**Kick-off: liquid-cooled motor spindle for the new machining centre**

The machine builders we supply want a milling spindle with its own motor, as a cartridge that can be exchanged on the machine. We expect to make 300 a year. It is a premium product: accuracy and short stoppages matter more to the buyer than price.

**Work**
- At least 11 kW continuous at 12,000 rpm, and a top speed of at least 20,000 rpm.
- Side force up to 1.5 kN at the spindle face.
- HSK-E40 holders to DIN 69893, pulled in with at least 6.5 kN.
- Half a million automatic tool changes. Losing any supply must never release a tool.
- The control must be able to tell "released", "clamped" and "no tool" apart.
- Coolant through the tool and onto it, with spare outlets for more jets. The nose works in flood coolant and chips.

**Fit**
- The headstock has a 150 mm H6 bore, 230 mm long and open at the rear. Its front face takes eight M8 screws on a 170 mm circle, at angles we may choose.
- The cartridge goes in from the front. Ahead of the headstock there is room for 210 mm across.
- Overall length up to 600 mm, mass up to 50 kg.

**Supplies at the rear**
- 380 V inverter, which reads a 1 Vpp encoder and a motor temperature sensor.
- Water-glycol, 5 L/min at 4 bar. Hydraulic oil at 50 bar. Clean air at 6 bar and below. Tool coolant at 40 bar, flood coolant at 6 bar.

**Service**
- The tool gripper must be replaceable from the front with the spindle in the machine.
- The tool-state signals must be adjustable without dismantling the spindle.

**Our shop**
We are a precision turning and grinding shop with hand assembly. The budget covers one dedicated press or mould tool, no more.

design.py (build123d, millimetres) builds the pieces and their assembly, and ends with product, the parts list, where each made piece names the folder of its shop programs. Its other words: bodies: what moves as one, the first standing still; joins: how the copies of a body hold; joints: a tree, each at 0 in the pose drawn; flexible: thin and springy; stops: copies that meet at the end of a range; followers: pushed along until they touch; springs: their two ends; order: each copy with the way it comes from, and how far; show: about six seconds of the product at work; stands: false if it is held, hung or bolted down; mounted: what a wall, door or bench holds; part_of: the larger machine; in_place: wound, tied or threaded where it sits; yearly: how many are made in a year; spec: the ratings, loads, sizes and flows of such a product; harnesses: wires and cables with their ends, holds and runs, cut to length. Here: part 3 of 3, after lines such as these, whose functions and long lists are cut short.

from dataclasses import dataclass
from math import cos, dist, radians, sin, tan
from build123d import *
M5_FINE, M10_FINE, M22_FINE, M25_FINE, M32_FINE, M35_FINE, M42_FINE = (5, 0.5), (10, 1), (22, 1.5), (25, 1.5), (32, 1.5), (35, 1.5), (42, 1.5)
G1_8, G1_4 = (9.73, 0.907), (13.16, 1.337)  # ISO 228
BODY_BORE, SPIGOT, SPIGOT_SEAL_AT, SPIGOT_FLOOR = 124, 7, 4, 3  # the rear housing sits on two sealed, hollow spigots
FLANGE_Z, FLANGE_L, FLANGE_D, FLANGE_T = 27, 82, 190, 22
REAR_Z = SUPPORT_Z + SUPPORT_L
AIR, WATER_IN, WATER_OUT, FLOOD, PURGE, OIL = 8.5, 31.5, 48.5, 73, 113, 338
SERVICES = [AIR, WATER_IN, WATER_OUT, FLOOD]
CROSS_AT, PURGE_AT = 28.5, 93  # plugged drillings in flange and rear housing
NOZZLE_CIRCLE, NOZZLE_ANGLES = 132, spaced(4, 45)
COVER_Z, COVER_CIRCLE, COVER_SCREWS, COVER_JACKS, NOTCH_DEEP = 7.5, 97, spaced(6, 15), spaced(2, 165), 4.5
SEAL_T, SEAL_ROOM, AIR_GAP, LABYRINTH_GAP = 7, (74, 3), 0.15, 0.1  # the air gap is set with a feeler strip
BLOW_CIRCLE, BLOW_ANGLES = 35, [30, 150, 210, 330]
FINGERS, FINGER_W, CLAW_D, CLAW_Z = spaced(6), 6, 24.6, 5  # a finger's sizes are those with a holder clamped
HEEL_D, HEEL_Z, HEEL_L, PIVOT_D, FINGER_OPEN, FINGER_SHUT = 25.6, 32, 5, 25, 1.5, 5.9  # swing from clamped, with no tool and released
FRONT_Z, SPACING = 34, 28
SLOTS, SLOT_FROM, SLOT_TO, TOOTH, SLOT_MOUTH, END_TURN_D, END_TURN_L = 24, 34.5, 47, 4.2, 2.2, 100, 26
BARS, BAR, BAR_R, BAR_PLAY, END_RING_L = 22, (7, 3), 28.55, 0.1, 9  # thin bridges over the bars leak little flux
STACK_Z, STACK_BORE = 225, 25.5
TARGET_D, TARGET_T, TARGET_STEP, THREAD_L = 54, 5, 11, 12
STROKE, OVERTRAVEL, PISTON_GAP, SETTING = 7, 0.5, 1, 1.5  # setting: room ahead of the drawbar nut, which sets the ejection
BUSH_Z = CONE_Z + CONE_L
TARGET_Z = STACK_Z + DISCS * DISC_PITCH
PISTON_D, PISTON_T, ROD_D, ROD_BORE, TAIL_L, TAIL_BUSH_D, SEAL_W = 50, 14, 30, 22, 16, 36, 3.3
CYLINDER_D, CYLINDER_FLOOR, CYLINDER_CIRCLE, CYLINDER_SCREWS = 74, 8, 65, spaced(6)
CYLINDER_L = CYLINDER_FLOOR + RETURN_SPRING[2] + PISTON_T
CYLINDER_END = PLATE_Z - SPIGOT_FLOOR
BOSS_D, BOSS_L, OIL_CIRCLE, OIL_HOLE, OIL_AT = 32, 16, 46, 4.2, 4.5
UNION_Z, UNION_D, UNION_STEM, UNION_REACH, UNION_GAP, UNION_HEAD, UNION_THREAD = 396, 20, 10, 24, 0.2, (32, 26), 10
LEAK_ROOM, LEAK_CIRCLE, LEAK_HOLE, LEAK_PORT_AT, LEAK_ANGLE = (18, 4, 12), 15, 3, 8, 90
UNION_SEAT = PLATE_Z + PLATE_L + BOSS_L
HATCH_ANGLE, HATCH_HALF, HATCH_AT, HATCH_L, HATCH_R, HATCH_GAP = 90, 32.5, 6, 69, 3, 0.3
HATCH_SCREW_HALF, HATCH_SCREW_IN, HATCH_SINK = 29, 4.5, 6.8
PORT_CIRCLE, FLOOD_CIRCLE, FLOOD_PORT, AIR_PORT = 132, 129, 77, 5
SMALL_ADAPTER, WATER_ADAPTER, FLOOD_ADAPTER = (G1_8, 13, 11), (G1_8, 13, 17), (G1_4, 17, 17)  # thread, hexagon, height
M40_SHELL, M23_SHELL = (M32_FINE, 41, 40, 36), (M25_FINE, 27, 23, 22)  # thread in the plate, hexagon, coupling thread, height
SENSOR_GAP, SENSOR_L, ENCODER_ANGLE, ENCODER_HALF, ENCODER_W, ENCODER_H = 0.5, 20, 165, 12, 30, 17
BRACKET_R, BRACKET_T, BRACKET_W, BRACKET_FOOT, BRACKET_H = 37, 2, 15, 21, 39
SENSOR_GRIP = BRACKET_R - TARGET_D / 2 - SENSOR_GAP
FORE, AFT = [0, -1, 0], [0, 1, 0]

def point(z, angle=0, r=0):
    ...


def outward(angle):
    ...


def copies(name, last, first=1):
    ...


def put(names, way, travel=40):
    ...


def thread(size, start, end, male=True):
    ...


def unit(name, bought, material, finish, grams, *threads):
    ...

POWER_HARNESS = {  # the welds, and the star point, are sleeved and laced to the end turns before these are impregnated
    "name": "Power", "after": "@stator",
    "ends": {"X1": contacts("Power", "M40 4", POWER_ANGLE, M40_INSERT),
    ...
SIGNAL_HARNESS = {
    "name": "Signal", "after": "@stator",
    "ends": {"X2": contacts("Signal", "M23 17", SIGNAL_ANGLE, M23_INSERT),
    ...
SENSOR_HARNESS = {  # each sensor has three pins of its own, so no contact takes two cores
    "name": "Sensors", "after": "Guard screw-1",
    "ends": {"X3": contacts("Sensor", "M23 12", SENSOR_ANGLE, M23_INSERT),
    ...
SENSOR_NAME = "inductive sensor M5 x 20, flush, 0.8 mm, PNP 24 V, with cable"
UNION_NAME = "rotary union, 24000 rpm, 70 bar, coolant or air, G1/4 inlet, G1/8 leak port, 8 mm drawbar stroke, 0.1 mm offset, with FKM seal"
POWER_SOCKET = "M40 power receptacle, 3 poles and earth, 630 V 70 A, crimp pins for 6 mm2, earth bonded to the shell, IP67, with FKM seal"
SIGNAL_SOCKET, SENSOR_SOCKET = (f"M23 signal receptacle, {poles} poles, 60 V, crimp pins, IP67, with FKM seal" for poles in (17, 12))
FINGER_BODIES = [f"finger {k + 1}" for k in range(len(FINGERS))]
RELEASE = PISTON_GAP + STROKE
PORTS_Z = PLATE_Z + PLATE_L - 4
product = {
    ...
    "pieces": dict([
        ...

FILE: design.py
        ("Finger closing ring", {"bought": "garter spring, coil 1.8, wire 0.35, bore 16.5 when free, 10 N fitted", "flexible": True,
                                 "material": "stainless spring steel 301", "finish": "stainless steel", "grams": 0.5}),
        unit("Union rotor", UNION_NAME, "stainless steel 420", "stainless steel", 50, thread(M10_FINE, 0, THREAD_L, False)),
        unit("Union housing", UNION_NAME, "stainless steel 303", "stainless steel", 290, thread(M22_FINE, 0, -UNION_THREAD),
             thread(G1_4, UNION_HEAD[1] - 12.5, UNION_HEAD[1], False)),
        unit("Sensor", SENSOR_NAME, "brass", "nickel", 3, thread(M5_FINE, 0, SENSOR_L)),
        unit("Sensor nuts", SENSOR_NAME, "brass", "nickel", 1.5, thread(M5_FINE, SENSOR_GRIP - 2.5, SENSOR_GRIP + BRACKET_T + 2.5, False)),
        unit("Encoder wheel", "encoder target wheel, 128 teeth, module 0.5, bore 35, with hub", "steel C45", "steel", 134),
        unit("Encoder head", "magnetic gear encoder head, 1 Vpp, 5 V, with cable from its side", "zinc", "black plastic", 45),
        unit("Thermistor", "PTC thermistor triplet 130 C, DIN 44082, sleeved for 4 kV, with leads", "epoxy", "blue plastic", 0.05),  # one bead for three
        unit("Earth lug", "crimp ring terminal M5, 6 mm2, uninsulated", "copper", "tin", 2.2),
        unit("Lead sleeve", "collared insulating sleeve 6.8 x 4.6 x 38", "silicone", "white rubber", 1),
        *[part for name, bought, shell, grams in [("Power", POWER_SOCKET, M40_SHELL, (150, 35)), ("Signal", SIGNAL_SOCKET, M23_SHELL, (50, 10)),
                                                  ("Sensor", SENSOR_SOCKET, M23_SHELL, (50, 9))]
          for part in (unit(name + " socket", bought, "brass", "nickel", grams[0], thread(shell[0], 0, -10)),
                       unit(name + " insert", bought, "PBT-GF30 V0, gold-plated contacts", "black plastic", grams[1]))],
        *[unit(name, f"straight adapter {size} male to female, hexagon {across} x {height}, with FKM seal", "stainless steel 316", "stainless steel", grams,
               thread(port, 0, -8), thread(port, 2, height, False))
          for name, size, (port, across, height), grams in [
              ("Short adapter", "G1/8", SMALL_ADAPTER, 10), ("Water adapter", "G1/8", WATER_ADAPTER, 14), ("Flood adapter", "G1/4", FLOOD_ADAPTER, 23)]],
        unit("Nozzle", "ball coolant nozzle G1/8, domed, bore 4, with FKM seal", "stainless steel 303", "stainless steel", 7, thread(G1_8, 0, -8)),
        unit("Port plug", "screw plug G1/8, hexagon socket 5, with FKM seal", "mild steel S235", "zinc steel", 7, thread(G1_8, 0, -8)),
        ("Carrier pin", {"bought": "ISO2338 4x20", "finish": "steel"}),
        *[(name, {"bought": size, "finish": "zinc steel"}) for name, size in {
            "Air plug": "ISO4026 M6x6", "Water plug": "ISO4026 M8x8", "Drain plug": "ISO4026 M8x5", "Feed plug": "ISO4026 M3x3", "Oil plug": "ISO4026 M5x5",
            "Front tie screw": "ISO4762 M6x65", "Support screw": "ISO4762 M6x40", "Rear tie screw": "ISO4762 M6x140",
            "Cylinder screw": "ISO4762 M5x25", "Collar screw": "ISO4762 M4x20", "Cover screw": "ISO4762 M4x25",
            "Seal ring screw": "ISO4762 M2.5x8", "Nose ring screw": "ISO4762 M2.5x8", "Bracket screw": "ISO4762 M3x8", "Guard screw": "ISO4762 M3x8",
            "Encoder screw": "ISO4762 M4x25", "Earth screw": "ISO4762 M5x10", "Earth washer": "DIN137 M5", "Hatch screw": "ISO10642 M3x8"}.items()],
        *[(name, {"bought": f"ORING {size}", "material": "rubber FKM"}) for name, size in {
            "Passage seal": "6x1.5", "Cover seal": "4x1.5", "Inner lid seal": "78x2", "Outer lid seal": "110x2",
            "Front sleeve seal": "116x2.5", "Rear sleeve seal": "120x2.5", "Collar bore seal": "103x2", "Collar face seal": "115x2",
            "Cylinder seal": "52x2", "Piston seal": "45.5x2.5", "Tail seal": "25.5x2.5", "Tube seal": "8x1.5", "Drawbar seal": "6x1",
            "Shaft seal": "9.5x1.5", "Rear housing seal": "123x1.5"}.items()]]),
    "bodies": {
        "frame": [],
        "shaft": ["Shaft-1", "Nose ring-1", "Bearing nut-1", "Inner spacer-1", "Rotor core-1", "Finger spacer-1", "Lock nut-1",
                  "Encoder wheel-1", "Disc spring stack-1", "Finger closing ring-1", *copies("Rotor bar", BARS), *copies("End ring", 2),
                  *copies("Nose ring screw", 6), *copies("Locking screw", 2), *copies("Feed plug", 4),
                  *copies("Front bearing inner ring", 2), *copies("Rear bearing inner ring", 2)],
        "drawbar": ["Drawbar-1", "Clamping cone-1", "Stop bush-1", "Drawbar nut-1", "Union rotor-1", "Tube seal-1", *copies("Drawbar seal", 2), *copies("Shaft seal", 2)],
        "piston": ["Piston-1", "Piston seal-1", "Tail seal-1"],
        **{body: [body.capitalize().replace(" ", "-")] for body in FINGER_BODIES}},
    "joins": [  # screws and the cone also have anaerobic locker on their threads, and the headless plugs sealant
        ["Stator core-1", "Cooling sleeve-1", "press"], ["Cooling sleeve-1", "Housing-1", "press"],  # shrunk
        *[[name, "Shaft-1", "press"] for name in ("Rotor core-1", *copies("End ring", 2))],  # shrunk
        ["Housing-1", "Flange-1", "press"], ["Rear support-1", "Housing-1", "press"], ["Tail bush-1", "Rear plate-1", "press"],
        *[[name, "Stator core-1", "glue"] for name in copies("Slot liner", SLOTS) + copies("Slot wedge", SLOTS)],  # set in impregnating resin
        *[["Winding-1", name, "glue"] for name in ("Thermistor-1", *copies("Slot liner", SLOTS))],
        *[[name, "Rear support-1", "press"] for name in ("Carrier pin-1", *copies("Lead sleeve", 4))],
        *[[name + " insert-1", name + " socket-1", "snap"] for name in ("Power", "Signal", "Sensor")],
        *[[bar, ring, "braze"] for bar in copies("Rotor bar", BARS) for ring in copies("End ring", 2)]],  # by induction, not in a furnace
    "joints": [
        {"name": "spin", "type": "hinge", "on": "frame", "moves": "shaft", "at": point(FRONT_Z), "axis": AFT},
        {"name": "release", "type": "slide", "on": "frame", "moves": "piston", "at": point(CYLINDER_END), "axis": FORE, "range": [0, RELEASE]},
        {"name": "draw", "type": "slide", "on": "shaft", "moves": "drawbar", "at": point(BUSH_Z), "axis": FORE, "range": [0, STROKE + OVERTRAVEL]},
        *[{"name": body, "type": "hinge", "on": "shaft", "moves": body, "at": point(HEEL_Z, a, PIVOT_D / 2), "axis": outward(a + 90), "range": [0, FINGER_OPEN + FINGER_SHUT]}
          for body, a in zip(FINGER_BODIES, FINGERS)]],  # the heels rock in the shaft's groove, without pins
    "stops": [{"joint": "release", "at": 0, "between": ["Piston-1", "Tail bush-1"]},
              {"joint": "release", "at": RELEASE, "between": ["Piston-1", "Cylinder-1"]},
              {"joint": "draw", "at": 0, "between": ["Stop bush-1", "Shaft-1"]},
              {"joint": "draw", "at": STROKE + OVERTRAVEL, "between": ["Drawbar nut-1", "Shaft-1"]}],
    "followers": [{"joint": "draw", "between": ["Drawbar nut-1", "Piston-1"], "toward": -1},
                  *[{"joint": body, "between": [name, "Clamping cone-1"], "toward": 1} for body, name in zip(FINGER_BODIES, copies("Finger", 6))]],
    "springs": [{"copy": "Disc spring stack-1", "from": ["shaft", point(STACK_Z)], "to": ["drawbar", point(TARGET_Z)]},
                {"copy": "Return spring-1", "from": ["frame", point(CYLINDER_END - CYLINDER_L + CYLINDER_FLOOR)], "to": ["piston", point(CYLINDER_END - PISTON_T)]}],
    "harnesses": [POWER_HARNESS, SIGNAL_HARNESS, SENSOR_HARNESS],
    "order": [
        {"group": "stator", "steps": [
            {"put": ["Stator core-1"]}, put(copies("Slot liner", SLOTS), AFT, 120), {"put": ["Winding-1"], "in_place": "wound"},
            put(copies("Slot wedge", SLOTS), AFT, 150), put("Thermistor", AFT),
            put("Cooling sleeve", FORE, 200), put("Front sleeve seal", FORE), put("Rear sleeve seal", AFT), put("Housing", FORE, 200)]},
        {"group": "rotor", "steps": [
            {"put": ["Rotor core-1"]}, put(copies("Rotor bar", BARS), AFT, 130), put("End ring-1", FORE), put("End ring-2", AFT)]},
        {"group": "shaft kit", "steps": [
            {"put": ["Shaft-1"]}, *[put(name, outward(a)) for name, a in zip(copies("Feed plug", 4), BLOW_ANGLES)], put("@rotor", AFT, 230),
            put(["Front bearing outer ring-2", "Front bearing inner ring-2"], FORE, 110), put("Inner spacer", FORE, 100), put("Outer spacer", FORE, 100),
            put(["Front bearing outer ring-1", "Front bearing inner ring-1"], FORE, 60), put("Bearing nut", FORE),
            put("Locking screw-1", outward(90)), put("Locking screw-2", outward(270))]},
        {"group": "piston", "steps": [{"put": ["Piston-1"]}, put("Piston seal", AFT), put("Tail seal", AFT)]},
        {"group": "plate", "steps": [{"put": ["Rear plate-1"]}, put("Tail bush", FORE), put("Oil plug", outward(OIL))]},
        {"group": "release unit", "steps": [
            {"put": ["Cylinder-1"]}, put("Return spring", AFT, 60), put("@piston", AFT, 90), put("Cylinder seal", AFT),
            put("@plate", AFT), put(copies("Cylinder screw", 6), AFT)]},
        {"group": "collar", "steps": [{"put": ["Collar-1"]}, put("Collar bore seal", FORE), put("Collar face seal", AFT)]},
        {"put": ["Flange-1"]},
        *[put(name, outward(a)) for name, a in zip(["Air plug-1", "Water plug-1", "Water plug-2", "Port plug-4"], SERVICES)],
        put(["Inner lid seal-1", "Outer lid seal-1", *copies("Passage seal", 4)], AFT), put("Jacket lid", AFT),
        put("@stator", AFT), put(copies("Front tie screw", 6), FORE, 100),
        put(copies("Passage seal", 8, 5), AFT), put("Rear support", AFT), put(copies("Support screw", 6), AFT, 60), put(copies("Lead sleeve", 4), AFT, 50),
        put("@shaft kit", FORE, 360), put("Cover seal", FORE), put("Front cover", FORE), put(copies("Cover screw", 6), FORE),
        put("Seal ring", FORE), put(copies("Seal ring screw", 6), FORE), put("Nose ring", FORE), put(copies("Nose ring screw", 6), FORE),
        put("@collar", FORE, 60), put(copies("Collar screw", 4), FORE, 60), put(["Nozzle-1", *copies("Port plug", 3)], FORE),
        put(["Carrier pin-1", *copies("Preload spring", 6)], AFT, 60), put("Rear carrier", AFT, 60),
        *[put([f"Rear bearing outer ring-{k}", f"Rear bearing inner ring-{k}"], AFT, 60) for k in (1, 2)],
        put("Encoder wheel", AFT), put("Lock nut", AFT),
        {"group": "drawbar", "steps": [
            {"put": ["Drawbar-1"]}, put("Shaft seal-2", FORE, 50), put("Shaft seal-1", FORE), put("Stop bush", FORE), put("Drawbar seal-1", FORE), put("Drawbar seal-2", AFT)]},
        put("@drawbar", FORE, 390), put("Disc spring stack", AFT, 150), put("Drawbar nut", AFT),
        put("Finger spacer", FORE, 50), put("Finger closing ring", FORE),
        *[{"put": [name], "path": [[-1.8 * v for v in outward(a)], [0, -45, 0]]} for name, a in zip(copies("Finger", 6), FINGERS)],
        put("Clamping cone", FORE, 60), put("Tube seal", FORE),
        put(["Encoder head-1", "Earth lug-1", *copies("Sensor bracket", 3)], AFT, 50), put("Earth washer", AFT),
        put([*copies("Bracket screw", 6), *copies("Encoder screw", 2), "Earth screw-1"], AFT, 60),
        *[put([f"Sensor-{k}", f"Sensor nuts-{k}"], AFT) for k in (1, 2, 3)],
        put("Cable guard", AFT, 60), put(copies("Guard screw", 3), AFT, 60),
        {"group": "rear housing", "steps": [
            {"put": ["Rear housing-1"]}, put("Rear housing seal-1", FORE), put("Rear housing seal-2", AFT), put("Drain plug", outward(PURGE))]},
        put(copies("Passage seal", 12, 9), AFT), put("@rear housing", AFT, 60), put(copies("Passage seal", 17, 13), AFT),
        put("@release unit", AFT, 100), put(copies("Rear tie screw", 5), AFT, 150),
        put(["Union rotor-1", "Union housing-1"], AFT, 120),  # the rotor first, with a deep socket, then the housing over its stem
        put([*copies("Short adapter", 3), *copies("Water adapter", 2), "Flood adapter-1"], AFT),
        put(["Power socket-1", "Signal socket-1", "Sensor socket-1"], AFT),  # screwed in over the loose wire ends, which don't turn with them
        put(["Power insert-1", "Signal insert-1", "Sensor insert-1"], AFT, 45),  # loaded outside; the service loops take the wires back
        put("Hatch gasket", outward(HATCH_ANGLE)), put("Hatch", outward(HATCH_ANGLE)),
        *[put([f"Hatch screw-{k}", f"Hatch screw-{k + 2}"], outward(HATCH_ANGLE + side * HATCH_SCREW_HALF)) for k, side in ((1, -1), (2, 1))]],
    "show": [{"move": {"release": RELEASE}, "seconds": 1.2}, {"move": {"release": 0}, "seconds": 1.2},
             {"move": {"spin": 1080}, "seconds": 3.6, "steady": True}],
    "spec": {
        "volts": 380, "watts": 13000, "grams": 42000, "size": [FLANGE_D, None, FLANGE_D],
        "mates": [["Shaft-1", "HSK-E40 spindle", point(0), FORE],
                  ["Flange-1", "PCD 170"], ["Water adapter-1", "G1/8 port"], ["Water adapter-2", "G1/8 port"], ["Short adapter-1", "G1/8 port"],
                  ["Short adapter-2", "G1/8 port"], ["Flood adapter-1", "G1/4 port"], ["Union housing-1", "G1/4 port"]],
        "work": [{"drive": "release", "by": "fluid", "out": "draw", "travel": STROKE, "newtons": 2700, "rated": 6300}],
        "loads": [{"joint": "spin", "newton_metres": 12.4}, {"on": "Shaft-1", "newtons": 1500, "way": [0, 0, -1], "at": point(0)},
                  {"in": "Cylinder-1", "bar": 50}, {"in": "Cooling sleeve-1", "bar": 4}],
        "flows": [
            {"of": "water-glycol", "bar": 4, "in": point(PORTS_Z, WATER_IN, PORT_CIRCLE / 2), "out": point(PORTS_Z, WATER_OUT, PORT_CIRCLE / 2), "bore": 4},
            {"of": "coolant emulsion", "bar": 6, "in": point(PORTS_Z, FLOOD_PORT, FLOOD_CIRCLE / 2),
             "out": point(FLANGE_Z, NOZZLE_ANGLES[0], NOZZLE_CIRCLE / 2), "bore": 3},
            {"of": "air", "bar": 1.5, "in": point(PORTS_Z, AIR_PORT, PORT_CIRCLE / 2), "out": point(COVER_Z + SEAL_T - 1, 180, SEAL_ROOM[0] / 2 - 2), "bore": 2},
            {"of": "air", "bar": 0.5, "in": point(PORTS_Z, PURGE, PORT_CIRCLE / 2), "out": point(REAR_Z + PURGE_AT, PURGE, BODY_BORE / 2 - 1), "bore": 1.2},
            {"of": "hydraulic oil", "bar": 50, "in": point(PORTS_Z, OIL, PORT_CIRCLE / 2), "out": point(CYLINDER_END - 0.7, OIL, OIL_CIRCLE / 2), "bore": 1.2},
            {"of": "air", "bar": 6, "in": point(UNION_SEAT + 20), "out": point(1, BLOW_ANGLES[0], BLOW_CIRCLE / 2), "open": {"release": RELEASE}, "bore": 1.2},
            {"of": "coolant emulsion", "bar": 0.1, "in": point(UNION_Z + 8, LEAK_ANGLE, LEAK_CIRCLE / 2),
             "out": point(UNION_SEAT + LEAK_PORT_AT, LEAK_ANGLE, UNION_HEAD[0] / 2 - 2), "bore": 2},
            {"of": "coolant emulsion", "bar": 40, "in": point(UNION_SEAT + 20), "out": point(0), "bore": 3.5}]},
}
